**Wearable sit-stand leg exoskeleton: product brief**

**Who needs it, and why**
- Staff on assembly lines stand all shift because there is no room for stools. They need a seat that they wear and can perch on wherever they stop.
- A rental firm lends the units to factories. They are shared between wearers, dropped, and mended in its own workshop.

**Goals**
- The wearer perches at any chosen height, without steps, over at least 80 mm of seat height, even on the shortest fit.
- One hand sets both legs together.
- The wearer walks between sits with the unit on, and finds the same height again.
- The seated wearer's weight goes to the floor, not through the wearer's shoes.

**Targets and limits**
- Wearer: up to 120 kg, who may briefly shift all the weight to one leg.
- Mass: 3.0 kg complete.
- Width between knee and ankle: 70 mm at most for each leg, so that the legs pass each other.
- Duty: a ten-hour shift with no power point.
- Volume: 1,500 a year.

**What it must fit**
- Knee joint 430 to 490 mm above the floor, in the wearer's own safety shoes.
- Thigh lengths that differ by 70 mm.
- Waist 900 to 1,100 mm round, thigh 520 to 640 mm round.
- Changing from one wearer to the next takes no tools.

**Safety and service**
- The seat holds if the height control or its linkage breaks.
- No finger traps around the knee in any posture.
- It works on indoor floors with oil on them.
- Either leg can be swapped while the other stays in service.

**Who makes it**
- We assemble, sew and machine in house. Regular suppliers cover sheet metal, composites, forgings, castings, plastics, rubber, extrusions, springs and catalogue hardware.

# The design

**Design decisions**

**1. What 120 kg asks of one leg**
Half the wearer is 120 × 9.81 / 2 = 590 N. The worst posture is the lowest seat with both leg lengths at their longest. The line from seat pivot to foot then passes 218 mm behind the knee, so the knee must hold 590 × 0.218 = 129 N·m. All the weight on one leg is 1,177 N and doubles this. Each finished leg is therefore proof-loaded to 1,470 N, a quarter more.

**2. Behind the leg, not beside it**
A bar beside the thigh would stand about 100 mm from the middle of the seat and add 590 × 0.1 = 59 N·m of sideways bending. Behind the leg, the load stays in the strut's own plane. Each leg is a seat, a thigh, a shank and a rubber foot that stands on the floor behind the shoe. A plate under the shoe would lead the weight through the wearer's footwear.

**3. Holding any height**
- A friction brake of 25 mm mean radius, with two faces at a friction of 0.3, needs 129 / (2 × 0.3 × 0.025) = 8,600 N of clamping. That is too much for a finger to release.
- A ratchet with 6 mm teeth at 50 mm radius moves the seat in steps of 218 × 6 / 50 = 26 mm.
- A motor needs a battery within 3.0 kg, though the wearer can rise unaided.
- A rigid-locking gas spring holds anywhere. Its lever is 52.8 mm at the lowest seat, so it carries 129 / 0.0528 = 2,440 N, or 4,860 N with the wearer on one leg. It locks 6,500 N.

Its 45 mm stroke covers knee bends of 24° to 80°. The seat moves 99 mm at the shortest settings and 141 mm at the longest. The spring's 150 N only extends the leg, so wearers set the height with their weight on their own legs.

**4. Walking with the lock shut**
The gas cylinder slides in a sleeve hung from the thigh. On standing it draws out, by up to 49 mm, and 71 mm stays guided. On sitting it lands on a polyurethane buffer, and after 2 mm of squeeze on a moulded ring. The knee stops at 16° from straight. There the line from seat pivot to foot still passes 19 to 39 mm behind the knee, so sitting always bends it. From the crown of a seat tipped forward, only about 5 mm remains at the shortest thigh setting.

**5. One finger, two valves**
A slider on the right thigh travels 12 mm. A rocker with arms of 12 and 7 mm turns this into 7 mm of pull on two Bowden wires, one up and one down, so neither cable turns back. A spring at each valve lever shuts the valve if a wire breaks. The left cable crosses behind the seats through a turnbuckle, which parts the legs and trims that cable by 5 mm each way. A fluted barrel in the thigh trims the right one.

**6. One unit, many legs**
Seat and lower leg each slide 84 mm, with a sprung button in four windows 28 mm apart.
- **Seat:** at its longest the pivot stands 91 mm out of its rail, and the load lies 60° off the thigh. This gives 590 × sin 60° × 0.091 = 46 N·m. Carrier and rail are of 7075-T6 aluminium. On a section modulus of about 640 mm³ the carrier sees about 70 MPa.
- **Button:** 590 N on 8.1 × 3 mm is 24 MPa.
- **Lower leg:** the load leans 20° from the tube, so 590 × sin 20° × 0.129 = 26 N·m bends the inner leg at the tube's mouth. They overlap by 80 mm at the longest setting.

**7. Keeping step with the shoe**
A light arm runs from a ball above the rubber foot to the outside of the shoe. The ball lets it pitch 45° each way, and a sprung slide gives 60 mm as the heel rolls. It carries none of the sitter's weight. Magnets and a funnel lead its stud into a latch on the shoe harness, and a tab releases it.

**8. Hanging the legs from the body**
Webbing hangers carry each leg from a padded belt and bend with the hip. Elastic straps hold the seats to the thighs. Their loop tape runs from the seat's edge to the strap's end, so one strap closes on thin and thick legs.

**9. Fingers at the knee**
The thigh's nose is a closed drum. Wings on the sleeve fill the gap between strut and shank, and the sleeve's rear skirt stays inside the shank cover at the straight knee.

**Making 1,500 a year**
- **Thigh shells, seat shell, shank, cover, sleeve, inner leg and shoe arms:** injection moulded in PA6-GF30, which suits 1,500 to 3,000 of most pieces a year. Most drafted faces have 0.6° or 1°. The shank's bore widens toward its mouth, and parallel ribs in it guide the leg. Jigs drill most cross holes after moulding, and ream the thigh's bush seats.
- **Seat carriers:** milled from 7075-T6 bar from both sides, with straight walls, then drilled 6.1 mm for the pivot. They are handed because the catch faces outward.
- **Seat rail:** extruded in 7075-T6, sawn and milled, with windows in both walls so that it serves either leg.
- **Knee and anchor pins:** turned in 420 stainless steel, hardened and ground. A knurled band holds each in the shank.
- **Foot:** oil-proof NBR, moulded round an aluminium stud.
- **Slider, rocker and latch:** moulded acetal.
- **Belt and straps:** cloth and webbing cut hot, so that edges don't fray, and sewn.
- **Bought:** gas springs, bushes, cables and fittings, buckles, tapes, magnets, screws and dowels.

**Assembly**
1. Press the bushes into the thigh shells. Lay in rocker, cables, nuts, eye pin and sleeve, close the shells and screw on the rail.
2. Slide in the gas spring and hook its cable while the head is in the open.
3. Bring the shank over the strut, press in both pins and screw on the cover, which hides them.
4. Trap the ball in the arm's ring, pass the foot's stud through it into the inner leg, and pin it. Fit its catch button and push the leg into the tube.
5. Fit the catch button to the carrier, bolt the seat on and push the carrier into the rail. Fit the stop screws.
6. Clip on the shoe harnesses, sew the belt's hangers to the seats, join the crossing cable, trim both cables and push the foam grip over the turnbuckle.
7. Proof-load each leg, then check release and free swing.

**Service**
To swap a leg, open its hanger buckle and shoe latch, push the grip aside and part the turnbuckle. The ankle ball sits behind a welded retainer, so a worn ball means a new arm.

**Check against the brief**
- **120 kg, and all of it on one leg:** missed on one leg, and to be tested at 1,470 N once strengthened. The gas spring locks 6,500 N, 1.3 times its 4,860; its supplier must say whether it has the 1.5 asked for below. With one leg loaded, the carrier reaches about 140 MPa and the rail an estimated 200. A part that holds a person needs 1.5 against yield. A die-cast A380 carrier, which yields at 160, would have 1.1, and a 6061-T6 rail, at 240, would have 1.2; the carrier has no room to grow in the rail, nor the rail between the seat's webs. Both are therefore of 7075-T6 aluminium, which yields at about 500 MPa, 2.5 times the rail's stress. The weakest spot is the slider's slot in the right thigh shell: an estimated 119 MPa at its surface, against about 110 for conditioned nylon. That wall must be thickened outward, as the yoke slides along its inside, until it sees half the nylon's strength at most; how thick is to be worked out, as a thicker wall also draws more of the load. The foot's 10 mm stud of 6061-T6 falls short too. At the lowest seat, with the seat slide at its longest and the lower leg at its shortest, the load leans 23° from it: 1,177 × sin 23° × 0.04 = 18 N·m bends it to 187 MPa, and the load along it adds 14, which leaves 1.2. It must be of 7075-T6 as well.
- **Any height over 80 mm:** met, 99 mm at the shortest fit.
- **One hand for both legs:** met, as the slider pulls each wire 7 mm and a valve needs 4.2. The slider's force, estimated at 35 N, is to be tested.
- **Walking, then the same height:** missed after a high seat, otherwise to be tested. The shut lock also limits how far the knee bends in a step, which will be felt after a high seat. The highest leaves 24°, where a step takes about 60°, so the wearer can trip. The strut must fold freely while its foot is off the floor, and be locked at the set height again before it takes weight; how is to be worked out.
- **Weight to the floor:** met, through the rubber feet. The wearer's own feet keep the balance.
- **3.0 kg:** missed, at an estimated 3.45 kg. The changes still open add to this, and no cheap change saves 0.45 kg: what mass will the buyer accept?
- **70 mm wide:** met, 60 mm over the cover's screw heads.
- **Ten hours without power:** met, as nothing is powered.
- **Knee height:** met, about 416 to 500 mm.
- **Thigh length:** met, 84 mm of slide.
- **Girths:** to be tested. The layout allows 830 to 1,220 mm at the waist and 460 to 720 mm at the thigh.
- **No tools between wearers:** met, with sprung buttons, buckles, ladder locks and tapes.
- **Holds with a broken linkage:** met for a broken wire, as a valve opens only under pull; missed for a slider jammed open, which keeps both valves open and drops the sitter. It must pull the rocker through a sprung button in its knob, so that letting go shuts them even with the slider stuck; whether this fits beside the yoke is to be checked. A frayed wire that sticks in its sheath would also hold its valve open; how strong the valve's spring must be to free it is to be worked out.
- **Finger traps:** to be tested in every posture.
- **Oily floors:** the rubber resists oil; its grip is to be tested.
- **Drops and repeated sitting:** not shown; finished units are to be tested for both.
- **Legs swapped singly:** met, as hanger buckle, shoe latch and turnbuckle part each leg.
- **1,500 a year:** the processes suit it, but our machine hours for 3,000 carriers, 3,000 rails, 6,000 pins and 6,000 foot and shoe studs are to be worked out, and a supplier found to harden the pins.

**Open points**
The model that follows doesn't have the thicker slot wall, the stronger foot stud, the slider's sprung button or the folding strut yet.
- Its release waits for these four, and then for every sum and test named above.
- The mass waits for their weight and the buyer's answer.

design.py (build123d, millimetres) builds the pieces and their assembly, and ends with product, the parts list, where each made piece names the folder of its shop programs. Part 1 of 4:

FILE: design.py
"""Wearable sit-stand leg exoskeleton: two lockable struts on a waist belt. The wearer faces +x; the right leg is at -y."""
import functools
import math
from collections import namedtuple
from types import SimpleNamespace

from build123d import *


# ---- Pose ----
STANCE = 110  # each leg from the wearer's middle
FLEX = 28  # knee, from the straight leg
FOOT_X = {-1: -20, 1: 20}  # right, left
SEAT_X = -15  # both seat pivots
SEAT_PITCH = 32  # the seat's own upright leans forward so far
SWIVEL = {-1: -25, 1: -4}  # the shoe arms about the upright

# ---- Moulding ----
DRAFT = 1
FINE_DRAFT = 0.6  # on faces that guide or slide
PLAY = 0.2  # a side, between mouldings that slide

# ---- Knee. Thigh and shank each have their origin on its axis: x forward, z along the limb ----
FLEX_STRAIGHT = 16  # the knee then stays in front of the line from the seat's crown to the foot at every length, so sitting always bends it
FLEX_HIGH_SEAT = 24  # the gas spring is fully out
KNEE_PIN, KNEE_PIN_L, PIN_PLAY, PIN_EDGE = 10, 51.6, 0.02, 0.3  # it fills both cheeks
KNURL_L, KNURL_OVER = 3.5, 0.08  # a knurled band at one end holds the knee pin and the anchor pin fast in the shank
BUSH_OD, BUSH_L, BUSH_FLANGE, BUSH_T = 12, 7, 18, 1  # sold oversize for a reamed H7 seat; the cheek traps its flange
BUSH_CORE = 11  # moulded, then drilled and reamed
NOSE_R, DRUM_END = 18, -116  # the thigh's nose is a closed drum as far round as the bent knee lays it bare, so no finger gets in
EYE = (-9, 52)  # the strut's upper pin, in the thigh
ANCHOR = (-53, -176)  # its lower pin, in the shank
STRUT_PIN, EYE_PIN_L, ANCHOR_PIN_L = 8, 40, 37
ANCHOR_HALF = 13.3  # between the anchor pin's bosses
TIE_Z = (-189, -185.6)  # a web under the strut's head ties the beam's walls where they turn in to the tube

# ---- Thigh ----
THIGH_HALF, THIGH_WALL, THIGH_EDGE_R = 20.5, 3, 5.5
THIGH_FRONT, THIGH_TOP = 41, 212
THIGH_OUTLINE = [(15, -24, 6.5), (38, 28, 45), (THIGH_FRONT, 58, 120), (THIGH_FRONT, THIGH_TOP, 7), (17, THIGH_TOP, 7), (13, 169, 150), (-4, 118, 200), (-25, 62, 10), (-15.5, -24, 6.5)]
EYE_SWELLING = [(-19.5, 61, 10), (-17, 35, 6), (12, 38, 5), (2, 68, 30), (9, 131, 3.6)]
FORK_HALF, FORK_TOP = 14.5, 68.5  # the opening in which the sleeve swings
GROOVE_HALF, WELL_Z, SHELF_T = 12.5, (84, 122), 2.4  # the groove above it deepens to a well, in which a fingertip rolls the cable's adjuster
RIB, RIB_EDGE = 2, 13  # thickness, and how near the middle the crossed ribs come
THIGH_RIBS = [((-19, 72), (39, 104)), ((39, 66), (-4, 112)), ((-4, 112), (15, 126)), ((39, 104), (15, 128))]
FORK_RIBS = [(EYE, (39, 66)), (EYE, (31, 16)), ((-8, 46), (-1, 8)), ((6, 6), (28, 30))]
THIGH_SCREWS = [(28, 30), (15, 128), (34, 205)]  # the lower two stand clear of sleeve and cables
SCREW_SEAT = 3.5  # their heads, from the parting
NUT_SEAT = 4.1  # floor of the rail nuts' traps, from the parting
CABLE_D, WIRE_D = 5, 1.5  # Bowden sheath and wire; the sheath is long-lay and lined with PTFE, so it keeps its length under pull as under push
CABLE_SLEEVE, GRIP_D, GRIP_L = 9, 22, 100  # on the loop between the thighs
GRIP_STRETCH = 0.4  # the foam holds on the coupler by its stretch alone, and is pushed aside along the loop to trim or part the cable
COUPLER_D, COUPLER_L, COUPLER_THREAD, COUPLER_WINDOW = 10, 56, 6, (5, 26)  # a turnbuckle under the grip
COUPLER_GAP, COUPLER_NUT = 38, 3  # between its two screws at the middle setting; its lock nut's height
END_THREAD_L, SWAGE_FLATS, SWAGE_L = 16, 7, 12  # each screw is swaged onto its length of sheath
EXIT_AT, EXIT_LEAN = (19.9, 211.1), 30  # the crossing cable leaves the thigh's top, leaning back so that it clears the seat
GROMMET_D, GROMMET_NECK, GROMMET_FLANGE, GROMMET_L = 9, 7, 1.5, 6

# ---- Release slider, on the right thigh ----
SLOT_X, SLOT_W, SLOT_Z, SLOT_R = 26, 4.6, (164, 198), 2.2  # its ends are round, as this wall carries the seat
RELEASE_TRAVEL = 12
KNOB_CENTRE, KNOB_R, KNOB_TIP, KNOB_H = (30, 160), 12, (25, 179), 11
DISH_R, DISH_DEPTH = 24, 1.1  # for the fingertip
KNOB_SCREW_Z = 170
ROCKER_X, ROCKER_Z, ROCKER_W, TRUNNION = 25, 138, 5, 4  # a rocker pulls the right leg's wire up and the left leg's down, so neither cable turns back
ROCKER_ARM, ROCKER_TIP, WIRE_ARM = 12, 5, 7  # from its axis to its round tip in the yoke, and to each wire
ROCKER_SWING = math.degrees(math.asin(RELEASE_TRAVEL / 2 / ROCKER_ARM))  # each way from level
WIRE_TRAVEL = RELEASE_TRAVEL * WIRE_ARM / ROCKER_ARM
YOKE_X, YOKE_Z, YOKE_T = (20.4, 31), 125, 2.5
WIRE_X, ADJUSTERS, ADJUSTER_RIB = 24, {-1: (180, 19.5), 1: (10, 13)}, 3  # heading and distance from the rocker of the right cable's adjuster and the left cable's anchor
ADJUSTER_D, ADJUSTER_PITCH, ADJUSTER_L, ADJUSTER_HEAD, ADJUSTER_NUT = 5, 0.8, 20, 3, 2.5  # a hollow screw, fast in its rib
BARREL_D, BARREL_L, BARREL_AT, BARREL_SOCKET, BARREL_TRIM = 11, 16, 11, 4.5, (-2, 3)  # the fluted barrel on it: from the rib's middle, and its travel in and out
ANCHOR_THREAD = (-4.5, 4.5)  # of the left sheath's swaged end, from the middle of its rib

# ---- Seat rail and carrier ----
RAIL_Z, RAIL_HALF, RAIL_H = (76, 190), 16.5, 19
RAIL_BASE, RAIL_WALL, RAIL_LIP, RAIL_GAP, RAIL_PLAY = 3.2, 3, 2.8, 9.5, 0.3
RAIL_MID = sum(RAIL_Z) / 2
RAIL_SCREW_Z = [RAIL_MID + k * 46 for k in (-1, 0, 1)]
PITCH, NOTCHES = 28, 4  # of both length adjustments
WINDOW, WINDOW_R = (11, 8.5), 1.6
RAIL_HOLE, RAIL_SINK = 4.5, 9.1
RAIL_WINDOW_Z = [RAIL_MID + (k - (NOTCHES - 1) / 2) * PITCH for k in range(NOTCHES)]
SEAT_NOTCH = 2  # the window in use, from the knee
CARRIER_X = (THIGH_FRONT + RAIL_BASE + PLAY, THIGH_FRONT + RAIL_H - RAIL_LIP - PLAY)
CARRIER_HALF, CARRIER_MID = RAIL_HALF - RAIL_WALL - RAIL_PLAY, sum(CARRIER_X) / 2
RAIL_LEVEL = CARRIER_MID - THIGH_FRONT  # of its windows
CARRIER_END = 99  # its tail still reaches half way down the rail at the longest notch
HEAD_HALF, CARRIER_WALL = 16.7, 2.2
SPINE_X = THIGH_FRONT + RAIL_H - 0.6  # its back, between the rail's lips
STOP_D, STOP_L, RAIL_STOP = 3, 6, 53  # set screws that end both length adjustments; from the rail's middle
SEAT_OVERRUN, STOP_RELIEF = 1, 2  # past the shortest notch the carrier's horn lands on the thigh's top; the screw's way runs on further, so no sitter loads the screw
PIVOT = (CARRIER_MID, 253)  # of the seat, in the thigh
PIVOT_D, PIVOT_L, PIVOT_THREAD, PIVOT_WASHER = 6, 45, 5, 1.6  # a shoulder screw, ISO 7379, with a washer at each end
PIVOT_HOLE = 6.1
SEAT_TILT = (45.5, 71.5)  # the seat's upright from the thigh's long axis, between its stops
HORN_FACE = ((-24, 5.3), (-36, 0.6))  # the rear stop: a flat on the carrier's horn, in the frame of the seat that lies on it
HORN_RIBS, HORN_RIB_T = (-28, -33.5), 2.4  # they carry it across to the seat's webs
BUFFER_Z, BUFFER_T, BUFFER_OUTLINE = 215, 12, [(-7, -8, 2), (7, -8, 2), (7, 8, 2), (-7, 8, 2)]  # the seat's return buffer

# ---- Catch button ----
BUTTON_HEAD_L, BUTTON_RAMP = 4, 3  # once a finger has pressed it flush, the window's edge rides over its 45 degree crown
BUTTON_BASE, BUTTON_BASE_L, BUTTON_BORE, BUTTON_SEAT = 14, 12, 4.4, 1
BUTTON_TRAVEL = BUTTON_HEAD_L + BUTTON_RAMP + 0.3
POCKET_DEPTH = BUTTON_BASE_L + BUTTON_TRAVEL + 0.5  # under the button's shoulder

# ---- Seat. Origin on its pivot, z square to its crown ----
SEAT_R, SEAT_CROWN = 85, 12  # underside, along the seat
SEAT_FRONT, SEAT_REAR = 23, 32  # slopes
SEAT_ACROSS_R, SEAT_FLANK = 110, 17  # hollow across the seat, and its straight flanks
SEAT_WALL, PAD_T, PAD_EDGE_R = 3, 12, 6
SEAT_NOSE, SEAT_TAIL, SEAT_HALF = 114, -82, 66
PAD_TAIL, WELT_T, WELT_W = -66, 4, 1.6  # a welt runs round the pad's foot
LUG_Y, LUG_T = HEAD_HALF + 0.3, 3.8
HANGER_BAR, HANGER_SLOT = 5, (6, 30)
STRAP_ALONG, RIVET_Y, RIVET_PITCH, RIVET_D = 44, 19, 30, 4  # the thigh strap, along the seat's front and out along its flank
CLAMP_W, CLAMP_T = 14, 2.5  # a bar under the rivets' heads grips the strap's whole width

# ---- Shank ----
TUBE_X, TUBE_TOP, TUBE_MOUTH = -53, -198, -362
BORE, BORE_R = (26.2, 21.2), (1.2, 3)  # over the guide ribs; its corners at the top and at the mouth
GUIDE_Y, GUIDE_W = 8, 2.4  # the ribs that take the leg's prying stand close to the side walls
MOUTH_T, MOUTH_H, MOUTH_BLEND, MOUTH_R = 1.5, 10, 7, 4.5  # the collar round the mouth
BEAM_SLOPE, BEAM_FRONT, BEAM_REAR = 0.28, 20, -18  # its edges at the knee
CHEEK_R, CHEEK_HALF, SHANK_WALL = 17.5, 25.8, 3.85
LIP_Z, STOP_T, STOP_OUTLINE = -10, 3, [(-3, -18, 1), (3, -18, 1), (3, 18, 1), (-3, 18, 1)]  # the straight knee's buffer
GUSSET_PITCH, GUSSET_T, GUSSET_Z = 8.5, 2.4, -34  # five ribs under its lip
LEG_WINDOW_Z = [-338 + k * PITCH for k in range(NOTCHES)]
COVER_WALL, COVER_GAP = 2, 0.2
BOOT_Z, COVER_END = -104, -204
COVER_SCREWS, COVER_HOLE, COVER_PILOT, COVER_PILOT_L = [(3, -31), (-38, -163)], 2.4, 1.9, 9
LAND = 3.5  # cover and shank meet so far round each screw

# ---- Strut ----
GAS_TUBE, GAS_TUBE_L, GAS_ROD, GAS_STROKE = 22, 126, 10, 45
GAS_HEAD_W, GAS_HEAD_TOP, VALVE_PIVOT, VALVE_ARM = 26, 30, (-5, 10), 21
VALVE_SEAT, SOCKET_Z = 1, (27, 29, 35)  # the valve spring's seat on the lever; underside, floor and mouth of the sheath's socket
SLEEVE_R, SLEEVE_L, SLEEVE_HEAD = 13.6, 140, 11.2
SLEEVE_STOP, STOP_RING = 20, (13, 19.4)  # below the eye, the gas spring's tube lands on a ring that carries the sitter
CUSHION_D, CUSHION_T, CUSHION_BORE, CUSHION_SQUEEZE = 11, 10, 4.4, 2  # a polyurethane buffer in that ring takes the landing
CUSHION_FOOT = (STOP_RING[0] + 0.2, 2)  # it is pushed into the ring
SLEEVE_FLOOR = SLEEVE_STOP + CUSHION_SQUEEZE - CUSHION_T
SHEATH_NOTCH = (8, 12)  # in the front of the sleeve's mouth
SKIRT_X, SKIRT_L = -6, 20  # its back stays in the cover's boot at the straight knee, so no finger gets under its mouth

# ---- Inner leg, ankle and foot, in the shank's frame at the longest setting ----
LEG_TOP = TUBE_TOP - (NOTCHES - 1) * PITCH
LEG_WALL, LEG_LEAD = 3.5, (1.2, 2)
LEG_RIDGE = (0.6, 2.2)  # down the middle of its length scale: height and width
LEG_STOP = (5.5, LEG_TOP - LEG_WALL - STOP_D / 2 - 0.1)  # the tube's stop screw
INSERT_D, INSERT_L, STOP_SUNK = 4, 3.5, 0.4  # its brass thread
LEG_HALF = (BORE[0] / 2 - PLAY, BORE[1] / 2 - PLAY)
BALL_Z, BALL_R, BALL_HALF = -463, 13, 11.5
LEG_END = BALL_Z + BALL_HALF + 0.2
STUD_D, STUD_TOP, STUD_PIN_Z, CROSS_PIN = 10, -424, -434, 3
STUD_FLAT, STUD_FLAT_L = 4, 16  # clocks the canted foot, in its mould and in the leg
FOOT_Z, FOOT_R, FOOT_H, FOOT_CANT = -491, 23.5, 17, 12

# ---- Shoe arm, drawn for the right side from the ball's centre ----
RING_R, RING_HALF, RING_BORE = 18.8, 3.6, 15.2
WELD_BITE, WELD_BAND = 0.3, (0.8, 2)  # shear joint of the ball's retainer
ARM_PITCH, NECK_R, NECK_CONE = 45, 5.6, 42  # leg and stud fall away from the ball so that the ring tilts so far
ARM_BEND_R, ARM_IN, ARM_T, ARM_HALF, ARM_END = 36, -59, 14, 14.5, 225
FLANGE_T, FLANGE_HALF = 2.5, 17
ARM_SEAM = (0.8, 0.4)  # where the root meets the blade
SLIDER_X, SLIDER_T, SLIDER_RIM, SLIDER_RIM_T, SHOE_TRAVEL = (101, 246), 4, 12, 3, 60
SLIDER_NOSE, NOSE_HALF, NOSE_LIP = 231, 15, (2, 1.6)  # ahead of its rims the slider narrows to a tongue with raised edges
PIN_WAY = 4.5  # a hole in each rim lets the plug's pin in, and a punch drive it out
CHANNEL_HALF, CHANNEL_DEPTH, TONGUE_Y = 5.2, 10.5, 3.5
LUG_X, PLUG_X, PLUG_PIN = (113, 123), 207, (212, ARM_IN - CHANNEL_DEPTH / 2)
COUPLING_X = 210

# ---- Shoe coupling and harness, from the coupling's axis ----
SLIDER_FACE = ARM_IN + PLAY + SLIDER_T
SHOE_STUD_D, SHOE_STUD_NECK, SHOE_STUD_FLANGE = 12, 8, 20
COLLAR_FACE, COLLAR_D, COLLAR_H, FUNNEL = SLIDER_FACE + 1.4, 22, 2.6, 2.5  # a funnel leads the stud into the case
CASE_FACE, CASE_DEPTH, CASE_WALL = COLLAR_FACE + COLLAR_H, 11, 2.6
PLATE_Y, PLATE_T, SHOE_PAD_T = CASE_FACE + CASE_DEPTH, 2, 3
CASE_OUTLINE = [(-33, -17, 8), (33, -17, 8), (33, 14, 20), (22, 36, 9), (-22, 36, 9), (-33, 14, 20)]
CASE_SCREWS = [(x, z) for x in (-24, 24) for z in (-9, 13)]
PLATE_OUTLINE = [(-59, -14, 6), (-36, -14, 10), (-30, -20, 10), (22, -20, 8), (32, -31, 6), (62, -31, 6), (62, 4, 10), (46, 27, 12), (24, 39, 10), (-24, 39, 14), (-41, 20, 20), (-59, 14, 6)]
LATCH_T, LATCH_LEAD, LATCH_LIFT, LATCH_BAR_Z, LATCH_SPRING_X, LATCH_SPRING_Z = 2.6, 2.1, 3, 14.5, 15, (5, 23)
MAGNET, CASE_MAGNET, MAGNET_GAP = (6, 4), (15, 3), 0.3  # in the stud's tip, and behind the latch
TAB_WAY, TAB_BAR = 7.8, 4
SHOE_STUD_L = PLATE_Y - CASE_MAGNET[1] - MAGNET_GAP - SLIDER_FACE
PLATE_HOLES = [(x, z, 3) for x, z in CASE_SCREWS]
SHOE_PAD_HOLES = [(x, z, 5.2) for x, z in CASE_SCREWS]
SHOE_INNER, SOLE_X, COUPLING_HEIGHT, INSTEP_LEAN = 55, 47, 42, 32

# ---- Belt, from the middle of its back: x forward, z up ----
BELT_AT, BELT_TILT = (-137, 0, 912), 12
BELT_BACK, BELT_FLAT, BELT_SIDE, BELT_FRONT = 70, 58, 35, 10
BELT_R = (30, 100, 95)
BELT_LAYERS = {"shell": (0, 1.5), "padding": (1.5, 6), "lining": (7.5, 1)}  # depth under the outside, thickness
SIDE_STRAP_Z, SIDE_STRAP_W = 30, 48
WEB_T, WEB_W = 1.2, 25
HANGER_Y, HANGER_Z, LOOP_SPAN, LOOP_LIFT = 50, 12, 36, 10  # the loop lifts its ladder lock off the belt by so many degrees
THIGH_STRAP_W, THIGH_STRAP_T = 56, 1.5
THIGH_LOOP = (36, 136, 82)  # its far bend: outward from the seat, above it, radius
THIGH_STRAP_LEAN = 22  # toward the knee

sin, cos, tan = (lambda a, f=f: f(math.radians(a)) for f in (math.sin, math.cos, math.tan))
LOW = (Align.CENTER, Align.CENTER, Align.MIN)


# ---- Sketching aids ----

def outline(view, at, way, corners):
    """A face in the view "xy", "xz" or "yz", at a distance along the third axis and looking its way. Corners are (u, v) or (u, v, radius)."""
    space = {"xy": lambda u, v, w: Vector(u, v, w), "xz": lambda u, v, w: Vector(u, w, v), "yz": lambda u, v, w: Vector(w, u, v)}[view]
    points, edges, ends = [space(c[0], c[1], at) for c in corners], [], []
    for k, p in enumerate(points):
        radius = corners[k][2] if len(corners[k]) > 2 else 0
        a, b = (points[k - 1] - p).normalized(), (points[(k + 1) % len(points)] - p).normalized()
        half = a.get_angle(b) / 2
        ends.append((p + a * (radius / tan(half)), p + (a + b).normalized() * (radius / sin(half) - radius), p + b * (radius / tan(half))) if radius else (p, None, p))
    for k, (first, middle, last) in enumerate(ends):
        if middle is not None:
            edges.append(Edge.make_three_point_arc(first, middle, last))
        edges.append(Edge.make_line(last, ends[(k + 1) % len(ends)][0]))
    face = Face(Wire(edges))
    return face if face.normal_at().dot(space(0, 0, way)) > 0 else -face


def inset(corners, by):
    """The same corners with every side moved inward."""
    points = [Vector(c[0], c[1]) for c in corners]
    turn = math.copysign(1, sum(a.cross(b).Z for a, b in zip(points, points[1:] + points[:1])))
    moved = []
    for k, p in enumerate(points):
        a, b = (p - points[k - 1]).normalized(), (points[(k + 1) % len(points)] - p).normalized()
        inward = Vector(-a.Y - b.Y, a.X + b.X) * (turn * by / (1 + a.dot(b)))
        moved.append((p.X + inward.X, p.Y + inward.Y, corners[k][2] - by * math.copysign(1, turn * a.cross(b).Z)))
    return moved


def box(u0, u1, v0, v1, radius=0):
    return [(u0, v0, radius), (u1, v0, radius), (u1, v1, radius), (u0, v1, radius)]


def stroke(a, b, width):
    """The corners of a rib from a to b."""
    across = Vector(a[1] - b[1], b[0] - a[0]).normalized() * (width / 2)
    return [(p[0] + k * across.X, p[1] + k * across.Y) for p, k in ((a, 1), (b, 1), (b, -1), (a, -1))]


def notch(u, v, width, mouth):
    """The corners of a round-ended slot about (u, v) that opens, with draft, toward the lower v of its mouth."""
    half, flare = width / 2, (v - mouth) * tan(DRAFT)
    return [(u - half - flare, mouth), (u + half + flare, mouth), (u + half, v + half, half - 0.1), (u - half, v + half, half - 0.1)]


def disc(x, y, z, way, diameter):
    """A circle square to y."""
    return Face(Wire.make_circle(diameter / 2, Plane((x, y, z), x_dir=(1, 0, 0), z_dir=(0, way, 0))))


def sections(rows, draft):
    """Level sections (z, rear, front, half width at the rear, rear radius, front radius) whose sides close toward the front by the draft."""
    faces = []
    for z, rear, front, half, r0, r1 in rows:
        nose = half - (front - rear) * tan(draft)
        faces.append(outline("xy", z, 1, [(rear, -half, r0), (front, -nose, r1), (front, nose, r1), (rear, half, r0)]))
    return faces


def strut(flex):
    """Length of the strut from pin to pin, and its lean in the shank."""
    x = EYE[0] * cos(flex) - EYE[1] * sin(flex) - ANCHOR[0]
    z = EYE[0] * sin(flex) + EYE[1] * cos(flex) - ANCHOR[1]
    return math.hypot(x, z), math.degrees(math.atan2(x, z))


# ---- Thigh ----

EXIT = Pos(EXIT_AT[0], 0, EXIT_AT[1]) * Rot(0, -EXIT_LEAN, 0)  # on the skin, z out along the cable
NOSE_STOP = (LIP_Z + STOP_T) / cos(FLEX_STRAIGHT)  # where the plane of the straight knee's stop crosses the thigh's axis
ROCKER = Pos(ROCKER_X, 0, ROCKER_Z) * Rot(ROCKER_SWING, 0, 0)  # at rest, with its tip down
TRUNNION_L = ROCKER_W + 2 * (0.3 + RIB)


@functools.cache
def thigh_skin(way, depth):
    """Half of the thigh's body, or the room that lies so deep under its skin."""
    with BuildPart() as skin:
        extrude(outline("xz", 0, way, inset(THIGH_OUTLINE, depth)), THIGH_HALF - depth, taper=FINE_DRAFT)
        fillet(skin.faces().sort_by(Axis.Y)[-1 if way > 0 else 0].edges(), THIGH_EDGE_R - depth)
    return skin.part


def nose_cut(way):
    """The nose is round, but for the front wall, which ends as the stop of the straight knee."""
    with BuildPart() as cut:
        extrude(outline("xz", 0, way, [(-40, 0), (-5, 0), (0, NOSE_STOP), (40, NOSE_STOP - 40 * tan(FLEX_STRAIGHT)), (40, -40), (-40, -40)]), 30, taper=-FINE_DRAFT)
        extrude(disc(0, 0, 0, way, 2 * NOSE_R), 30, taper=FINE_DRAFT, mode=Mode.SUBTRACT)
    return cut.part


def adjuster_place(side):
    """In the middle of its rib, with z along the sheath: the right leg's leaves downward, the left leg's upward."""
    heading, distance = ADJUSTERS[side]
    return Pos(WIRE_X, side * WIRE_ARM, ROCKER_Z) * Rot(0, heading, 0) * Pos(0, 0, distance)


def release_ribs(floor):
    """Two seats for the rocker's trunnions, and a slotted rib for each sheath's end.."""
    with BuildPart() as ribs:
        for s in (-1, 1):
            seat = box(ROCKER_X + s * (ROCKER_W / 2 + 0.2), ROCKER_X + s * (TRUNNION_L / 2 + 0.2), ROCKER_Z - 5, ROCKER_Z + 5)
            extrude(outline("xz", floor, -1, seat), floor + TRUNNION / 2, taper=FINE_DRAFT)
        extrude(outline("yz", ROCKER_X, 1, [(y, z, *r) for z, y, *r in notch(ROCKER_Z, 0, TRUNNION + PLAY, -TRUNNION)]), TRUNNION_L, both=True, mode=Mode.SUBTRACT)
        for place in map(adjuster_place, ADJUSTERS):
            x, y, z = place.position
            half = ADJUSTER_RIB / 2 + (floor - y) * tan(FINE_DRAFT)
            extrude(place * outline("xz", floor - y, -1, box(-5.5, 5.5, -half, half)), floor - y + 4, taper=FINE_DRAFT)
            extrude(outline("xz", floor, -1, box(x + 4.8, THIGH_FRONT - 2.2, z - RIB / 2 - 0.2, z + RIB / 2 - 0.2)), floor - max(y - 3.9, 0), taper=FINE_DRAFT)  # ties it to the front wall
            extrude(place * outline("xy", 0, 1, notch(0, 0, ADJUSTER_D + PLAY, -5)), ADJUSTER_RIB, both=True, mode=Mode.SUBTRACT)
    return ribs.part


def thigh_shell(way, drilled, slot=False):
    """One half of a thigh. The half at -y takes the screws' heads; the other carries the rocker and the cables' ends."""
    floor = way * (THIGH_HALF - THIGH_WALL + 0.5)
    down_to = lambda y: THIGH_HALF - THIGH_WALL + 0.5 - y
    nut_x = THIGH_FRONT - THIGH_WALL
    with BuildPart() as shell:
        add(thigh_skin(way, 0))
        add(thigh_skin(way, THIGH_WALL), mode=Mode.SUBTRACT)
        # The fork for the sleeve, and the groove and well above it
        extrude(outline("xz", 0, way, box(-40, -11, -30, FORK_TOP)), FORK_HALF + 0.5, taper=DRAFT, mode=Mode.SUBTRACT)
        extrude(outline("xz", 0, way, [(-40, 60), (-17, 60), (3, WELL_Z[1]), (-40, WELL_Z[1])]), GROOVE_HALF, taper=DRAFT, mode=Mode.SUBTRACT)
        with BuildPart():  # all that stands on the inside
            shelf, reach = NOSE_STOP + THIGH_WALL, NOSE_R + 6  # the drum, and the shelf that ties it to the front wall
            extrude(outline("xz", floor, -way, [(0, shelf), (reach * cos(DRUM_END), reach * sin(DRUM_END)), (reach, -reach), (reach, shelf - reach * tan(FLEX_STRAIGHT))]), down_to(0), taper=FINE_DRAFT)
            extrude(disc(0, 0, 0, way, 2 * (NOSE_R - THIGH_WALL + 0.3)), THIGH_HALF, taper=FINE_DRAFT, mode=Mode.SUBTRACT)
            extrude(Sketch([outline("xz", floor, -way, stroke(a, b, RIB)) for a, b in THIGH_RIBS]), down_to(RIB_EDGE), taper=FINE_DRAFT)
            extrude(Sketch([outline("xz", floor, -way, stroke(a, b, RIB)) for a, b in FORK_RIBS]), down_to(FORK_HALF + 0.5), taper=FINE_DRAFT)
            low, high = WELL_Z  # the groove's floor turns forward as a shelf, which shuts the well off from the sleeve
            extrude(outline("xz", floor, -way, [(-12, 70), (-9.3, 70), (-5.8, low - SHELF_T), (nut_x - 4.5, low - SHELF_T), (nut_x - 4.5, low), (-7.8, low)]), down_to(0), taper=FINE_DRAFT)
            extrude(outline("xz", floor, -way, box(-2, THIGH_SCREWS[1][0] - 1, high, high + 2.6)), down_to(0), taper=FINE_DRAFT)
            extrude(Sketch([disc(0, floor, 0, -way, BUSH_OD + 7), disc(EYE[0], floor, EYE[1], -way, STRUT_PIN + 7)]), down_to(FORK_HALF), taper=DRAFT)
            bosses = [disc(x, floor, z, -way, 8.4 if way > 0 else 10.2) for x, z in THIGH_SCREWS]
            nut_traps = [outline("xz", floor, -way, box(nut_x - 5.6, nut_x + 1, z - 5.8, z + 5.8)) for z in RAIL_SCREW_Z]
            extrude(Sketch(bosses + nut_traps), down_to(0), taper=FINE_DRAFT)
            if slot:
                extrude(outline("xz", floor, -way, box(SLOT_X - 4.7, SLOT_X - 3, THIGH_TOP - 8, THIGH_TOP)), down_to(10), taper=FINE_DRAFT)  # keeps the spring
            add(thigh_skin(way, THIGH_WALL / 2), mode=Mode.INTERSECT)
        if way > 0:
            add(release_ribs(floor))
        else:  # the sheath's way through the shelf
            extrude(outline("xy", WELL_Z[0] - SHELF_T - 0.5, 1, [(x, -y, *r) for x, y, *r in notch(WIRE_X, WIRE_ARM, CABLE_D + 1.5, -1)]), SHELF_T + 1, mode=Mode.SUBTRACT)
        add(nose_cut(way), mode=Mode.SUBTRACT)
        # The swelling over the strut's eye, and two slides under the carrier
        extrude(outline("xz", way * (THIGH_HALF - 0.4), way, EYE_SWELLING), 1.7, taper=62)
        extrude(Sketch([outline("xz", 0, way, box(THIGH_FRONT - 1, THIGH_FRONT + RAIL_BASE, z, z + 2.6)) for z in (RAIL_Z[1] + 4, RAIL_Z[1] + 12)]), 11, taper=FINE_DRAFT)
        extrude(disc(0, 0, 0, way, BUSH_OD if drilled else BUSH_CORE), 30, mode=Mode.SUBTRACT)
        extrude(disc(EYE[0], 0, EYE[1], way, STRUT_PIN + 0.15), EYE_PIN_L / 2 + 0.2, mode=Mode.SUBTRACT)
        at_screws = lambda y, looks, d: Sketch([disc(x, y, z, looks, d) for x, z in THIGH_SCREWS])
        if way > 0:  # each boss of this half has a spigot that enters the other's
            extrude(at_screws(0, -1, 5.8), 1.2, taper=5)
            extrude(at_screws(-2, 1, 2.5), 17, mode=Mode.SUBTRACT)
        else:
            extrude(at_screws(0, -1, 5.95), 1.25, taper=5, mode=Mode.SUBTRACT)
            extrude(at_screws(0, -1, 3.2), 5, mode=Mode.SUBTRACT)
            extrude(at_screws(-THIGH_HALF - 1, 1, 6.4), THIGH_HALF + 1 - SCREW_SEAT, taper=FINE_DRAFT, mode=Mode.SUBTRACT)
        traps = lambda low, high: Sketch([outline("xz", 0, way, box(nut_x - 3.5, nut_x + 0.03, z + low, z + high)) for z in RAIL_SCREW_Z])
        extrude(traps(-3.65, 3.65), NUT_SEAT, taper=FINE_DRAFT, mode=Mode.SUBTRACT)
        for s in (-1, 1):  # cored on each side of the rib that keeps the nut on its screw's axis
            extrude(traps(s * 0.8, s * 3.65), 16, taper=FINE_DRAFT, mode=Mode.SUBTRACT)
        with Locations(*[(THIGH_FRONT - 4, 0, z) for z in RAIL_SCREW_Z]):
            Cylinder(2.15, 11, rotation=(0, 90, 0), mode=Mode.SUBTRACT)
        with Locations(EXIT):  # seat of the cable's grommet
            Cylinder(GROMMET_NECK / 2 + 0.05, 2 * THIGH_WALL + 1, mode=Mode.SUBTRACT)
        with Locations(EXIT * Pos(0, 0, -THIGH_WALL - 2)):
            Cylinder(GROMMET_D / 2 + PLAY, 2.1, align=LOW, mode=Mode.SUBTRACT)
        if slot:
            extrude(outline("xz", floor - way, way, box(SLOT_X - SLOT_W / 2, SLOT_X + SLOT_W / 2, *SLOT_Z, SLOT_R)), 5, taper=-DRAFT, mode=Mode.SUBTRACT)
    return shell.part


def make_thigh_shell_release(drilled=True):
    return thigh_shell(-1, drilled, slot=True)


def make_thigh_shell_right(drilled=True):
    return thigh_shell(-1, drilled)


def make_thigh_shell_left(drilled=True):
    return thigh_shell(1, drilled)


def make_release_knob():
    """A finger cup that tapers to the slot. The yoke's stem passes through the shell to it."""
    x, z = KNOB_CENTRE
    face = -THIGH_HALF - PLAY
    corners = [(x - KNOB_R, z - KNOB_R, 11), (x + KNOB_R - 1, z - KNOB_R, 11), (x + KNOB_R - 1, z + 7, 12), (KNOB_TIP[0] + 1, KNOB_TIP[1] + 4, 4.5), (x - KNOB_R + 2, KNOB_TIP[1] + 1, 4.5)]
    with BuildPart() as knob:
        extrude(outline("xz", face, -1, corners), KNOB_H, taper=8)
        fillet(knob.faces().sort_by(Axis.Y)[0].edges(), 2.4)
        with Locations((x - 0.5, face - KNOB_H - DISH_R + DISH_DEPTH, z - 1)):
            Sphere(DISH_R, mode=Mode.SUBTRACT)
        extrude(outline("xz", face, -1, inset(corners, 2.2)), KNOB_H - 2.2, taper=8, mode=Mode.SUBTRACT)
        extrude(disc(SLOT_X, face - KNOB_H + 1, KNOB_SCREW_Z, 1, 5.6), KNOB_H - 1, taper=FINE_DRAFT)
        with BuildPart():  # the yoke's key lies between these two ribs, so the knob can't turn
            for s in (-1, 1):
                extrude(outline("xz", face - KNOB_H + 1, 1, box(SLOT_X + s * 1.3, SLOT_X + s * 2.7, KNOB_SCREW_Z + 1, KNOB_TIP[1] + 4)), KNOB_H - 1, taper=FINE_DRAFT)
            extrude(outline("xz", face, -1, inset(corners, 1)), KNOB_H - 1, taper=8, mode=Mode.INTERSECT)
        extrude(disc(SLOT_X, face, KNOB_SCREW_Z, -1, 1.8), KNOB_H - 2, mode=Mode.SUBTRACT)
    return knob.part


def make_release_yoke():
    """Runs inside the shell. The rocker's tip lies between its two cross ribs, and its side walls keep the trunnions in their seats.."""
    inner = -THIGH_HALF + THIGH_WALL + PLAY
    top, tip = SLOT_Z[1] - RELEASE_TRAVEL, ROCKER_Z - RELEASE_TRAVEL / 2
    with BuildPart() as yoke:
        extrude(outline("xz", inner, 1, [(YOKE_X[0], YOKE_Z), (YOKE_X[1], YOKE_Z), (YOKE_X[1], KNOB_SCREW_Z), (SLOT_X + 4.3, top + 2), (SLOT_X - 4.3, top + 2), (YOKE_X[0], KNOB_SCREW_Z)]), YOKE_T, taper=DRAFT)
        for s in (-1, 1):
            wall = box(ROCKER_X + s * (ROCKER_W / 2 + PLAY), ROCKER_X + s * (ROCKER_X - YOKE_X[0] - 0.05), YOKE_Z + 0.05, ROCKER_Z + 3)
            extrude(outline("xz", inner + 1, 1, wall), -TRUNNION / 2 - 0.3 - inner - 1, taper=FINE_DRAFT)
            rib = box(ROCKER_X - ROCKER_W / 2 - 1, ROCKER_X + ROCKER_W / 2 + 1, tip + s * (ROCKER_TIP / 2 + 0.05), tip + s * (ROCKER_TIP / 2 + 2.2))
            extrude(outline("xz", inner + 1, 1, rib), 1 - ROCKER_ARM * cos(ROCKER_SWING) - inner - 1, taper=FINE_DRAFT)
        extrude(outline("xz", inner, -1, box(SLOT_X - SLOT_W / 2 + PLAY, SLOT_X + SLOT_W / 2 - PLAY, SLOT_Z[0], top, SLOT_R - PLAY)), THIGH_WALL + 2 * PLAY, taper=DRAFT)
        extrude(outline("xz", inner - THIGH_WALL, -1, box(SLOT_X - 1.2, SLOT_X + 1.2, KNOB_SCREW_Z + 3, KNOB_SCREW_Z + 7.4)), 3, taper=DRAFT)  # key into the knob
        cup = [(4.2, top + 1.9), (2.9, top + 1.9), (2.9, top), (-2.9, top), (-2.9, top + 1.9), (-4.2, top + 1.9), (-4.2, top - 2), (4.2, top - 2)]  # seat of the spring
        extrude(outline("xz", inner + 2, 1, [(SLOT_X + x, z) for x, z in cup]), 6, taper=FINE_DRAFT)
        extrude(disc(SLOT_X, inner + 3, KNOB_SCREW_Z, -1, 2.3), 8, mode=Mode.SUBTRACT)
    return yoke.part


def make_release_rocker():
    """About its axis, which is x. Each wire is laid into a flared slot from the rear, and its ball nipple seats there.."""
    neck, tail = ROCKER_TIP / 2 - ROCKER_ARM - 1, WIRE_ARM + 3.4
    with BuildPart() as rocker:
        extrude(outline("yz", 0, 1, [(tail, -2.1, 0.8), (tail, 2.1, 0.8), (-WIRE_ARM, 2.1), (neck, 1.35), (neck, -1.35), (-WIRE_ARM, -2.1)]), ROCKER_W / 2, both=True)
        with Locations((0, -ROCKER_ARM, 0)):
            Cylinder(ROCKER_TIP / 2, ROCKER_W, rotation=(0, 90, 0))
        Cylinder(TRUNNION / 2, TRUNNION_L, rotation=(0, 90, 0))
        throat = WIRE_D / 2 + 0.15
        flare = throat + 3 * tan(ROCKER_SWING)
        for y in (-WIRE_ARM, WIRE_ARM):
            slot = [(y - flare, 3), (y - throat, 0), (y - flare, -3), (y + flare, -3), (y + throat, 0), (y + flare, 3)]
            extrude(outline("yz", WIRE_X - ROCKER_X + throat, -1, slot), ROCKER_W, mode=Mode.SUBTRACT)
    return rocker.part


# ---- Seat rail, carrier and seat ----

def rail_section():
    """Across the rail: (y, height)."""
    inner, top = RAIL_HALF - RAIL_WALL, RAIL_H - RAIL_LIP
    half = [(RAIL_HALF, 0, 1), (RAIL_HALF, RAIL_H, 2), (RAIL_GAP, RAIL_H, 0.5), (RAIL_GAP, top, 0.5), (inner, top, 0.4), (inner, RAIL_BASE, 0.4)]
    return half + [(-y, h, r) for y, h, r in reversed(half)]


def make_seat_rail():
    """Along x from its middle, base on z = 0. With windows in both walls it serves either leg."""
    length = RAIL_Z[1] - RAIL_Z[0]
    with BuildPart() as rail:
        extrude(outline("yz", -length / 2, 1, rail_section()), length)
        with BuildSketch(Plane.XZ):
            with Locations((0, RAIL_LEVEL)):
                with GridLocations(PITCH, 0, NOTCHES, 1):
                    RectangleRounded(*WINDOW, WINDOW_R)
        extrude(amount=RAIL_HALF, both=True, mode=Mode.SUBTRACT)
        with Locations(*[(z - RAIL_MID, 0, RAIL_BASE) for z in RAIL_SCREW_Z]):
            CounterSinkHole(RAIL_HOLE / 2, RAIL_SINK / 2, RAIL_BASE + 1, 90)
        extrude(disc(-RAIL_STOP, RAIL_HALF, RAIL_LEVEL, -1, STOP_D), RAIL_WALL + 1, mode=Mode.SUBTRACT)  # M3
    return rail.part


def catch_pocket(past, draft=DRAFT, radius=1.4):
    """The room for a catch button, in the button's frame.."""
    grow = past * tan(draft)
    w, h = BUTTON_BASE / 2 + PLAY + grow, WINDOW[1] / 2 + grow
    with BuildPart() as pocket:
        extrude(outline("xy", past, -1, box(-w, w, -h, h, radius + grow)), POCKET_DEPTH + past, taper=draft)
    return pocket.part


def seat_catch_place(side):
    """In the thigh's frame, on the inner face of the rail's outer wall."""
    return Pos(CARRIER_MID, side * (RAIL_HALF - RAIL_WALL), RAIL_WINDOW_Z[SEAT_NOTCH]) * facing(side) * Rot(0, 0, 90)


def milled_pocket(way, corners, depth):
    """In one side of the carrier, with straight walls and a round foot."""
    with BuildPart() as pocket:
        extrude(outline("xz", way * CARRIER_HALF, -way, corners), depth)
        fillet(pocket.faces().sort_by(Axis.Y)[0 if way > 0 else -1].edges(), 0.6)
    return pocket.part


def seat_carrier(side):
    """A milled I-beam that slides in the rail, with the catch on the leg's outer side. Its horn reaches back over the thigh's top to stop the seat."""
    (x0, x1), catch = CARRIER_X, RAIL_WINDOW_Z[SEAT_NOTCH]
    low = RAIL_MID + RAIL_STOP - (NOTCHES - 1 - SEAT_NOTCH) * PITCH - STOP_D / 2 - 0.1  # the stop screw's way begins here
    way, wall = (NOTCHES - 1) * PITCH + STOP_D + 0.4 + STOP_RELIEF, CARRIER_WALL
    at_stop = lambda corners: [(PIVOT[0] + x * cos(SEAT_TILT[0]) + z * sin(SEAT_TILT[0]), PIVOT[1] - x * sin(SEAT_TILT[0]) + z * cos(SEAT_TILT[0]), r) for x, z, r in corners]
    horn = at_stop([(-5, 11, 6), (-17, 9.4, 6), (*HORN_FACE[0], 2), (*HORN_FACE[1], 1), (-36, -2.6, 1), (-18, 1.6, 8)])
    with BuildPart() as carrier:
        extrude(outline("xz", 0, 1, [(x0, CARRIER_END, 1.5), (x1, CARRIER_END, 1.5), (x1, PIVOT[1] + 3, 6), *horn, (x0, PIVOT[1] + 9, 3)]), CARRIER_HALF)
        extrude(outline("xz", 0, 1, [(x1 - 1, CARRIER_END + 3), (SPINE_X, CARRIER_END + 6), (SPINE_X, PIVOT[1] - 22), (x1 - 1, PIVOT[1] - 12)]), RAIL_GAP - 0.3)
        extrude(disc(PIVOT[0], 0, PIVOT[1], 1, x1 - x0 - 1.4), HEAD_HALF)
        cells = [box(x0 + wall, x1 - wall + 0.4, z0, z1, 1.5) for z0, z1 in ((CARRIER_END + wall, catch - BUTTON_BASE / 2 - wall - 0.4), (low, low + way))]
        add([milled_pocket(1, corners, CARRIER_HALF - wall / 2) for corners in cells], mode=Mode.SUBTRACT)
        add(milled_pocket(1, at_stop([(-4, 8.6, 1.4), (-19.5, 6.4, 1.4), (-6.4, 2.8, 1.4)]), CARRIER_HALF - 2), mode=Mode.SUBTRACT)
        extrude(disc(PIVOT[0], HEAD_HALF, PIVOT[1], -1, PIVOT_HOLE), HEAD_HALF, mode=Mode.SUBTRACT)
        mirror(about=Plane.XZ)
        add(seat_catch_place(side) * catch_pocket(1, 0, 1.9), mode=Mode.SUBTRACT)
        back = box(x0 + wall, x1 - wall + 0.4, catch - BUTTON_BASE / 2, catch + BUTTON_BASE / 2, 1.5)
        add(milled_pocket(-side, back, CARRIER_HALF + RAIL_HALF - RAIL_WALL - POCKET_DEPTH - wall), mode=Mode.SUBTRACT)
    return carrier.part


def make_seat_carrier():
    return seat_carrier(-1)


def make_seat_carrier_left():
    return seat_carrier(1)


def make_catch_button():
    """Its shoulder lies on z = 0 and bears behind the window."""
    w, h = WINDOW[0] / 2 - PLAY, WINDOW[1] / 2 - PLAY
    crown = lambda up, radius: outline("xy", BUTTON_HEAD_L + up, 1, box(up - w, w - up, up - h, h - up, radius))
    with BuildPart() as button:
        extrude(outline("xy", 0, -1, box(-BUTTON_BASE / 2, BUTTON_BASE / 2, -h, h, 1.7)), BUTTON_BASE_L, taper=DRAFT)
        extrude(outline("xy", 0, 1, box(-w, w, -h, h, 1.7)), BUTTON_HEAD_L)
        loft([crown(0, 1.7), crown(BUTTON_RAMP, 0.9)], ruled=True)
        extrude(Face(Wire.make_circle(BUTTON_BORE / 2 + 0.1, Plane.XY.offset(-BUTTON_BASE_L))), BUTTON_BASE_L + BUTTON_SEAT, taper=FINE_DRAFT, mode=Mode.SUBTRACT)  # for the spring
    return button.part


def across_seat(offset, reach):
    """Points (y, z) of the seat's section at its crown, so far above the underside: flank's end, start of the hollow, its middle."""
    r = SEAT_ACROSS_R - offset
    y, z = r * sin(SEAT_FLANK), SEAT_CROWN + SEAT_ACROSS_R - r * cos(SEAT_FLANK)
    return [(reach, z + (reach - y) * tan(SEAT_FLANK)), (y, z), (0, SEAT_CROWN + offset)]


SEAT_AXIS = Axis((0, 0, SEAT_CROWN - SEAT_R), (0, 1, 0))


def saddle(low, high, reach=SEAT_HALF + 6, front=110, rear=70):
    """A layer of the seat, untrimmed: hollow across, arched along. Without low it is solid down to the arch's axis."""
    def curve(offset):
        a, b, c = across_seat(offset, reach)
        return [Edge.make_line((0, -a[0], a[1]), (0, -b[0], b[1])), Edge.make_three_point_arc((0, -b[0], b[1]), (0, *c), (0, *b)), Edge.make_line((0, *b), (0, *a))], a[1]
    top, z1 = curve(high)
    z0 = SEAT_CROWN - SEAT_R + 2
    bottom, z0 = curve(low) if low is not None else ([Edge.make_line((0, -reach, z0), (0, reach, z0))], z0)
    section = Face(Wire([*top, *bottom, *[Edge.make_line((0, y, z0), (0, y, z1)) for y in (-reach, reach)]]))
    with BuildPart() as layer:
        revolve(section.rotate(SEAT_AXIS, -SEAT_REAR), SEAT_AXIS, SEAT_REAR + SEAT_FRONT)
        extrude(section.rotate(SEAT_AXIS, SEAT_FRONT), front, dir=(cos(SEAT_FRONT), 0, -sin(SEAT_FRONT)))
        extrude(section.rotate(SEAT_AXIS, -SEAT_REAR), rear, dir=(-cos(SEAT_REAR), 0, -sin(SEAT_REAR)))
    return layer.part


def seat_plan(tail, by=0):
    corners = [(SEAT_NOSE, -SEAT_HALF + 6, 26), (SEAT_NOSE, SEAT_HALF - 6, 26), (0, SEAT_HALF + 2, 220), (tail, SEAT_HALF - 6, 40), (tail, 6 - SEAT_HALF, 40), (0, -SEAT_HALF - 2, 220)]
    return outline("xy", -60, 1, inset(corners, by))


# Under the seat's front, at the thigh strap: x along the seat, z square to it
STRAP_PLACE = Pos(0, 0, SEAT_CROWN - SEAT_R) * Rot(0, SEAT_FRONT, 0) * Pos(STRAP_ALONG, 0, SEAT_R)


def clamp_places():
    """On the underside of both flanks, z pointing out of the shell."""
    y, z = across_seat(0, SEAT_HALF)[1]
    return [STRAP_PLACE * Pos(0, s * y, z - SEAT_CROWN) * Rot(s * SEAT_FLANK, 0, 0) * Pos(0, s * RIVET_Y, 0) * Rot(180, 0, 0) for s in (-1, 1)]


def rivet_places():
    return [place * Pos(k * RIVET_PITCH / 2, 0, 0) for place in clamp_places() for k in (-1, 1)]


def make_seat_shell(drilled=True):
    with BuildPart() as seat:
        add(saddle(0, SEAT_WALL))
        extrude(seat_plan(SEAT_TAIL, -0.6), 110, taper=DRAFT, mode=Mode.INTERSECT)
        with BuildPart():  # two webs carry the pivot and stiffen the shell
            for s in (-1, 1):
                y = s * (LUG_Y + LUG_T / 2)
                extrude(outline("xy", 22, -1, box(-60, 96, y - LUG_T / 2 - 0.25, y + LUG_T / 2 + 0.25)), 55, taper=FINE_DRAFT)
            extrude(outline("xz", -30, 1, [(-50, -3), (-16, 4, 8), (-2.5, -9.4, 7.2), (22, -4, 25), (86, -20), (86, 30), (-50, 30)]), 60, mode=Mode.INTERSECT)
            add(saddle(None, SEAT_WALL / 2), mode=Mode.INTERSECT)
        with BuildPart():  # two cross ribs lie flat on the carrier's horn
            extrude(Sketch([outline("xy", 12, -1, box(x - HORN_RIB_T / 2, x + HORN_RIB_T / 2, -LUG_Y - 2, LUG_Y + 2)) for x in HORN_RIBS]), 14, taper=FINE_DRAFT)
            extrude(outline("xz", -30, 1, [*HORN_FACE, (HORN_FACE[1][0], 20), (HORN_FACE[0][0], 20)]), 60, mode=Mode.INTERSECT)
            add(saddle(None, SEAT_WALL / 2), mode=Mode.INTERSECT)
        x = SEAT_TAIL + HANGER_BAR
        extrude(outline("xy", -35, 1, box(x, x + HANGER_SLOT[0], -HANGER_SLOT[1] / 2, HANGER_SLOT[1] / 2, 1.5)), 30, taper=-DRAFT, mode=Mode.SUBTRACT)
        if drilled:
            Cylinder(PIVOT_HOLE / 2, 50, rotation=(90, 0, 0), mode=Mode.SUBTRACT)
            with Locations(*rivet_places()):
                Cylinder(RIVET_D / 2 + 0.05, 4 * SEAT_WALL, mode=Mode.SUBTRACT)
    return seat.part


def make_seat_pad():
    """Foam with a cloth face, pressed to shape together."""
    with BuildPart() as pad:
        add(saddle(SEAT_WALL + WELT_T / 2, SEAT_WALL + PAD_T))
        extrude(seat_plan(PAD_TAIL, WELT_W - 0.6), 110, taper=DRAFT, mode=Mode.INTERSECT)
        top = Shell([face for face in pad.faces() if face.normal_at().Z > 0.5])
        fillet([edge for edge in top.edges() if sum(any(edge.is_same(other) for other in face.edges()) for face in top.faces()) == 1], PAD_EDGE_R)
        with BuildPart():
            add(saddle(SEAT_WALL, SEAT_WALL + WELT_T))
            extrude(seat_plan(PAD_TAIL, -0.6), 110, taper=DRAFT, mode=Mode.INTERSECT)
        with Locations(*[place * Pos(0, 0, -SEAT_WALL + 1) * Rot(180, 0, 0) for place in rivet_places()]):  # room for the rivets' heads
            Cone(8, 4, 3.5, align=LOW, mode=Mode.SUBTRACT)
    return pad.part


def make_strap_clamp():
    with BuildPart() as clamp:
        extrude(outline("xy", 0, 1, box(-THIGH_STRAP_W / 2, THIGH_STRAP_W / 2, -CLAMP_W / 2, CLAMP_W / 2, 3)), CLAMP_T, taper=2 * DRAFT)
        fillet(clamp.faces().sort_by(Axis.Z)[-1].edges(), 1)
        with GridLocations(RIVET_PITCH, 0, 2, 1):
            Hole(RIVET_D / 2 + 0.1)
    return clamp.part


def make_seat_buffer():
    with BuildPart() as buffer:
        extrude(outline("xy", 0, 1, BUFFER_OUTLINE), BUFFER_T)
    return buffer.part


# ---- Shank ----

def beam_rear(z):
    return max(BEAM_REAR + BEAM_SLOPE * z, TUBE_X - 16.6)


def beam_front(z):
    return BEAM_FRONT + BEAM_SLOPE * z


def mouth_row(above, proud, radius):
    """The tube's section so far above its mouth. It narrows upward with its bore."""
    deep, half = 17.7 + proud - above * tan(0.47), 15.4 + proud - above * tan(0.47)
    return (TUBE_MOUTH + above, TUBE_X - deep, TUBE_X + deep, half, radius, radius)

SHANK_ROWS = [  # z, rear, front, half width, rear and front radius
    (20, beam_rear(20), beam_front(20), CHEEK_HALF, 1, 3.5),
    (-45, beam_rear(-45), beam_front(-45), CHEEK_HALF, 1, 3.5),
    (-185, beam_rear(-185), beam_front(-185), 18.2, 1, 3.5),
    (TUBE_TOP - 2, beam_rear(TUBE_TOP), TUBE_X + 17.4, 14.4, 3.5, 3.5),
    (TUBE_TOP - 18, beam_rear(TUBE_TOP), TUBE_X + 16.5, 14.2, 3.5, 3.5),
    mouth_row(MOUTH_H + MOUTH_BLEND, 0, 3.5), mouth_row(MOUTH_H, MOUTH_T, MOUTH_R), mouth_row(0, MOUTH_T, MOUTH_R)]
BEAM_TAPER = math.degrees(math.atan2(SHANK_ROWS[1][3] - SHANK_ROWS[2][3], SHANK_ROWS[1][0] - SHANK_ROWS[2][0]))


def shank_row(z):
    """The shank's section at any height."""
    a, b = next((a, b) for a, b in zip(SHANK_ROWS, SHANK_ROWS[1:]) if z >= b[0])
    return tuple(u + (v - u) * (z - a[0]) / (b[0] - a[0]) for u, v in zip(a, b))


def channel():
    """The room in the beam, open to the rear; its floor falls toward the opening."""
    back, floor = 30, TUBE_TOP + SHANK_WALL
    rows = [(z, rear - back, front - SHANK_WALL, half - SHANK_WALL + back * tan(FINE_DRAFT), 1, 1.2) for z, rear, front, half, _, _ in map(shank_row, (21, -45, -185, floor - 1))]
    with BuildPart() as room:
        loft(sections(rows, FINE_DRAFT), ruled=True)
        split(bisect_by=Plane((TUBE_X, 0, floor), z_dir=(-sin(FINE_DRAFT), 0, cos(FINE_DRAFT))))
    return room.part


def bore_rows(past):
    """The tube's bore opens toward its mouth; parallel ribs guide the inner leg."""
    grow = lambda z: 0.15 + (TUBE_TOP - z) * tan(0.55)
    return [(z, TUBE_X - BORE[0] / 2 - grow(z), TUBE_X + BORE[0] / 2 + grow(z), BORE[1] / 2 + grow(z), r, r) for z, r in zip((TUBE_TOP, TUBE_MOUTH - past), BORE_R)]


def land_half(x, z):
    """The shank's half width on a land, where it all but touches the cover."""
    _, rear, _, half, _, _ = shank_row(z)
    return half + COVER_GAP - 0.05 + (x - rear + 1) * tan(FINE_DRAFT)


def cover_screw_places():
    """On the shank's lands, z pointing out of them."""
    return [Pos(x, s * land_half(x, z), z) * Rot(-s * (90 + (BEAM_TAPER if z < -45 else 0)), 0, 0) for s in (-1, 1) for x, z in COVER_SCREWS]


def cover_lands():
    """Wedges on the shank's sides that take up the cover's draft, so that each screw clamps solid plastic.."""
    with BuildPart() as lands:
        for x, z in COVER_SCREWS:
            for s in (-1, 1):
                across = lambda at: outline("yz", at, 1, [(s * (land_half(at, z + k * LAND) - deep), z + k * LAND) for k, deep in ((-1, 2), (1, 2), (1, 0), (-1, 0))])
                loft([across(shank_row(z)[1] + 3.2), across(x + LAND)], ruled=True)
    return lands.part


def leg_stop_place():
    """On the tube's left side, z pointing out of it."""
    x, z = TUBE_X + LEG_STOP[0], LEG_STOP[1]
    _, rear, _, half, _, _ = shank_row(z)
    return Pos(x, half - (x - rear) * tan(FINE_DRAFT), z) * Rot(-90, 0, 0)


def make_shank(drilled=True):
    """A channel from the knee, which holds the strut, and the square tube of the telescope."""
    with BuildPart() as shank:
        loft(sections(SHANK_ROWS, FINE_DRAFT), ruled=True)
        with BuildPart(mode=Mode.SUBTRACT):  # two round cheeks stand above the front wall
            extrude(outline("xz", -30, 1, [(-30, -2), (0, -2), (0, LIP_Z), (40, LIP_Z), (40, 30), (-30, 30)]), 60)
            Cylinder(CHEEK_R, 60, rotation=(90, 0, 0), mode=Mode.SUBTRACT)
        add(channel(), mode=Mode.SUBTRACT)
        extrude(outline("yz", 14, 1, box(-20, 20, LIP_Z - 3.4, LIP_Z - 0.01, 1)), 9.5, taper=FINE_DRAFT)  # lip for the stop buffer
        with BuildPart():
            extrude(Sketch([outline("yz", 5, 1, box(k * GUSSET_PITCH - GUSSET_T / 2 - 0.1, k * GUSSET_PITCH + GUSSET_T / 2 + 0.1, GUSSET_Z - 5, LIP_Z - 1)) for k in range(-2, 3)]), 20, taper=FINE_DRAFT)
            extrude(outline("xz", -30, 1, [(beam_front(GUSSET_Z) - 1, GUSSET_Z), (23, LIP_Z - 3), (beam_front(LIP_Z - 3) - 1, LIP_Z - 3)]), 60, mode=Mode.INTERSECT)
        add(cover_lands())
        with BuildPart():  # bosses of the anchor pin
            low, high, front = sum(TIE_Z) / 2, ANCHOR[1] + 6, beam_front(ANCHOR[1])
            extrude(Sketch([outline("yz", front, -1, box(s * (ANCHOR_HALF - 0.25), s * (ANCHOR_HALF + 3.2), low, high)) for s in (-1, 1)]), front - ANCHOR[0] + 8, taper=FINE_DRAFT)
            split(bisect_by=Plane((front - 3, 0, ANCHOR[1]), z_dir=(-1, 0, BEAM_SLOPE)))
        _, rear, front, half, _, _ = shank_row(TIE_Z[0])
        extrude(outline("yz", front - 2, -1, box(2 - half, half - 2, *TIE_Z)), front - rear - 2.5, taper=FINE_DRAFT)  # the web below them
        extrude(disc(0, 0, 0, 1, 2 * NOSE_R + 1.2), THIGH_HALF + 0.7, both=True, mode=Mode.SUBTRACT)
        for x, z in COVER_SCREWS:  # bosses for the cover's screws
            _, _, front, half, _, _ = shank_row(z)
            for s in (-1, 1):
                extrude(outline("yz", front - 3, -1, box(s * (half - 2.5), s * (half - 8.2), z - 2.2, z + 2.2)), front - x - 0.2, taper=FINE_DRAFT)
        with BuildPart(mode=Mode.SUBTRACT):
            loft(sections(bore_rows(0), 0), ruled=True)
            for s in (-1, 1):
                for k in (-1, 1):
                    with Locations((TUBE_X + s * (BORE[0] / 2 + 2), k * GUIDE_Y, TUBE_MOUTH)):
                        Box(4, GUIDE_W, 200, align=LOW, mode=Mode.SUBTRACT)
                with Locations((TUBE_X, s * (BORE[1] / 2 + 2), TUBE_MOUTH)):
                    Box(GUIDE_W, 4, 200, align=LOW, mode=Mode.SUBTRACT)
            with Locations((TUBE_X + LEG_STOP[0] - 0.5, BORE[1] / 2 + 2.3, LEG_STOP[1] - 5)):  # pad behind the insert
                Box(9, 4, 200, align=LOW, mode=Mode.SUBTRACT)
        for z in LEG_WINDOW_Z:
            extrude(outline("yz", TUBE_X - BORE[0] / 2 + 0.5, -1, box(-WINDOW[0] / 2, WINDOW[0] / 2, z - WINDOW[1] / 2, z + WINDOW[1] / 2, 1)), 7, taper=-DRAFT, mode=Mode.SUBTRACT)
        if drilled:
            Cylinder(KNEE_PIN / 2, 60, rotation=(90, 0, 0), mode=Mode.SUBTRACT)
            with Locations((ANCHOR[0], 0, ANCHOR[1])):
                Cylinder(STRUT_PIN / 2, 60, rotation=(90, 0, 0), mode=Mode.SUBTRACT)
            with Locations(*cover_screw_places()):
                Cylinder(COVER_PILOT / 2, 2 * COVER_PILOT_L, mode=Mode.SUBTRACT)
            with Locations(leg_stop_place()):
                Cylinder(INSERT_D / 2, 2 * INSERT_L + 3, mode=Mode.SUBTRACT)
    return shank.part


def jacket_rows(out, front):
    """The cover round the beam, so far outside the shank."""
    rows = [*SHANK_ROWS[:4], (COVER_END - 1, *SHANK_ROWS[3][1:])]
    return [(z, rear - out - 0.8, nose + front, half + out, r0 + out + 1.8, 1) for z, rear, nose, half, r0, _ in rows]


def boot_rows(out):
    """The cover's round back over the strut, so far outside its inner face."""
    return [(z, rear - out, rear + reach, half + out, half + out - 0.6, 1) for z, rear, reach, half in ((BOOT_Z, -72, 32, 15.6), (-160, -71.5, 24, 15), (-196, -69.2, 20, 11.5))]


COVER_OUTLINE = [(-80, COVER_END), (beam_front(-198) + 2.5, COVER_END + 4, 3), (beam_front(-146) + 2.5, -146, 2), (beam_front(-141) - 2.5, -141, 2), (beam_front(-14) - 2.5, -14, 20),
                 (18.2, -4, 20), (18.2, 19, 18), (-21.6, 19, 19), (-21.6, -3), (-80, -3)]


def make_shank_cover(drilled=True):
    """Goes on from behind. It guards the strut's lower end, and hides and holds both of the shank's pins."""
    out = COVER_GAP + COVER_WALL
    with BuildPart() as cover:
        loft(sections(jacket_rows(out, 8), -FINE_DRAFT), ruled=True)
        loft(sections(boot_rows(COVER_WALL), -2), ruled=True)
        with BuildPart():  # the bead round the boot
            loft(sections([(z, rear - 6, front, half + 2.8, r0 + 2.8, r1) for z, rear, front, half, r0, r1 in boot_rows(COVER_WALL)], -2), ruled=True)
            extrude(outline("xz", -30, 1, [(beam_rear(BOOT_Z) - 5.4, BOOT_Z), (beam_rear(-185) - 4.6, -183, 12), (beam_rear(-185) - 2, -195), (beam_rear(-185) + 3, -195), (beam_rear(BOOT_Z) + 3, BOOT_Z)]), 60, mode=Mode.INTERSECT)
        loft(sections(jacket_rows(COVER_GAP, 12), -FINE_DRAFT), ruled=True, mode=Mode.SUBTRACT)
        loft(sections(boot_rows(0), -2), ruled=True, mode=Mode.SUBTRACT)
        opening = [(z, rear - 20, rear + 3, half - SHANK_WALL + 20 * tan(2), 1, 1) for z, rear, _, half, _, _ in map(shank_row, (21, -45, BOOT_Z - 0.5))]
        loft(sections([*opening[:2], (opening[2][0], opening[2][1] - 20, *opening[2][2:])], 2), ruled=True, mode=Mode.SUBTRACT)
        extrude(outline("xz", -35, 1, COVER_OUTLINE), 70, mode=Mode.INTERSECT)
        if drilled:
            with Locations(*cover_screw_places()):
                Cylinder(COVER_HOLE / 2, 8, mode=Mode.SUBTRACT)
    return cover.part
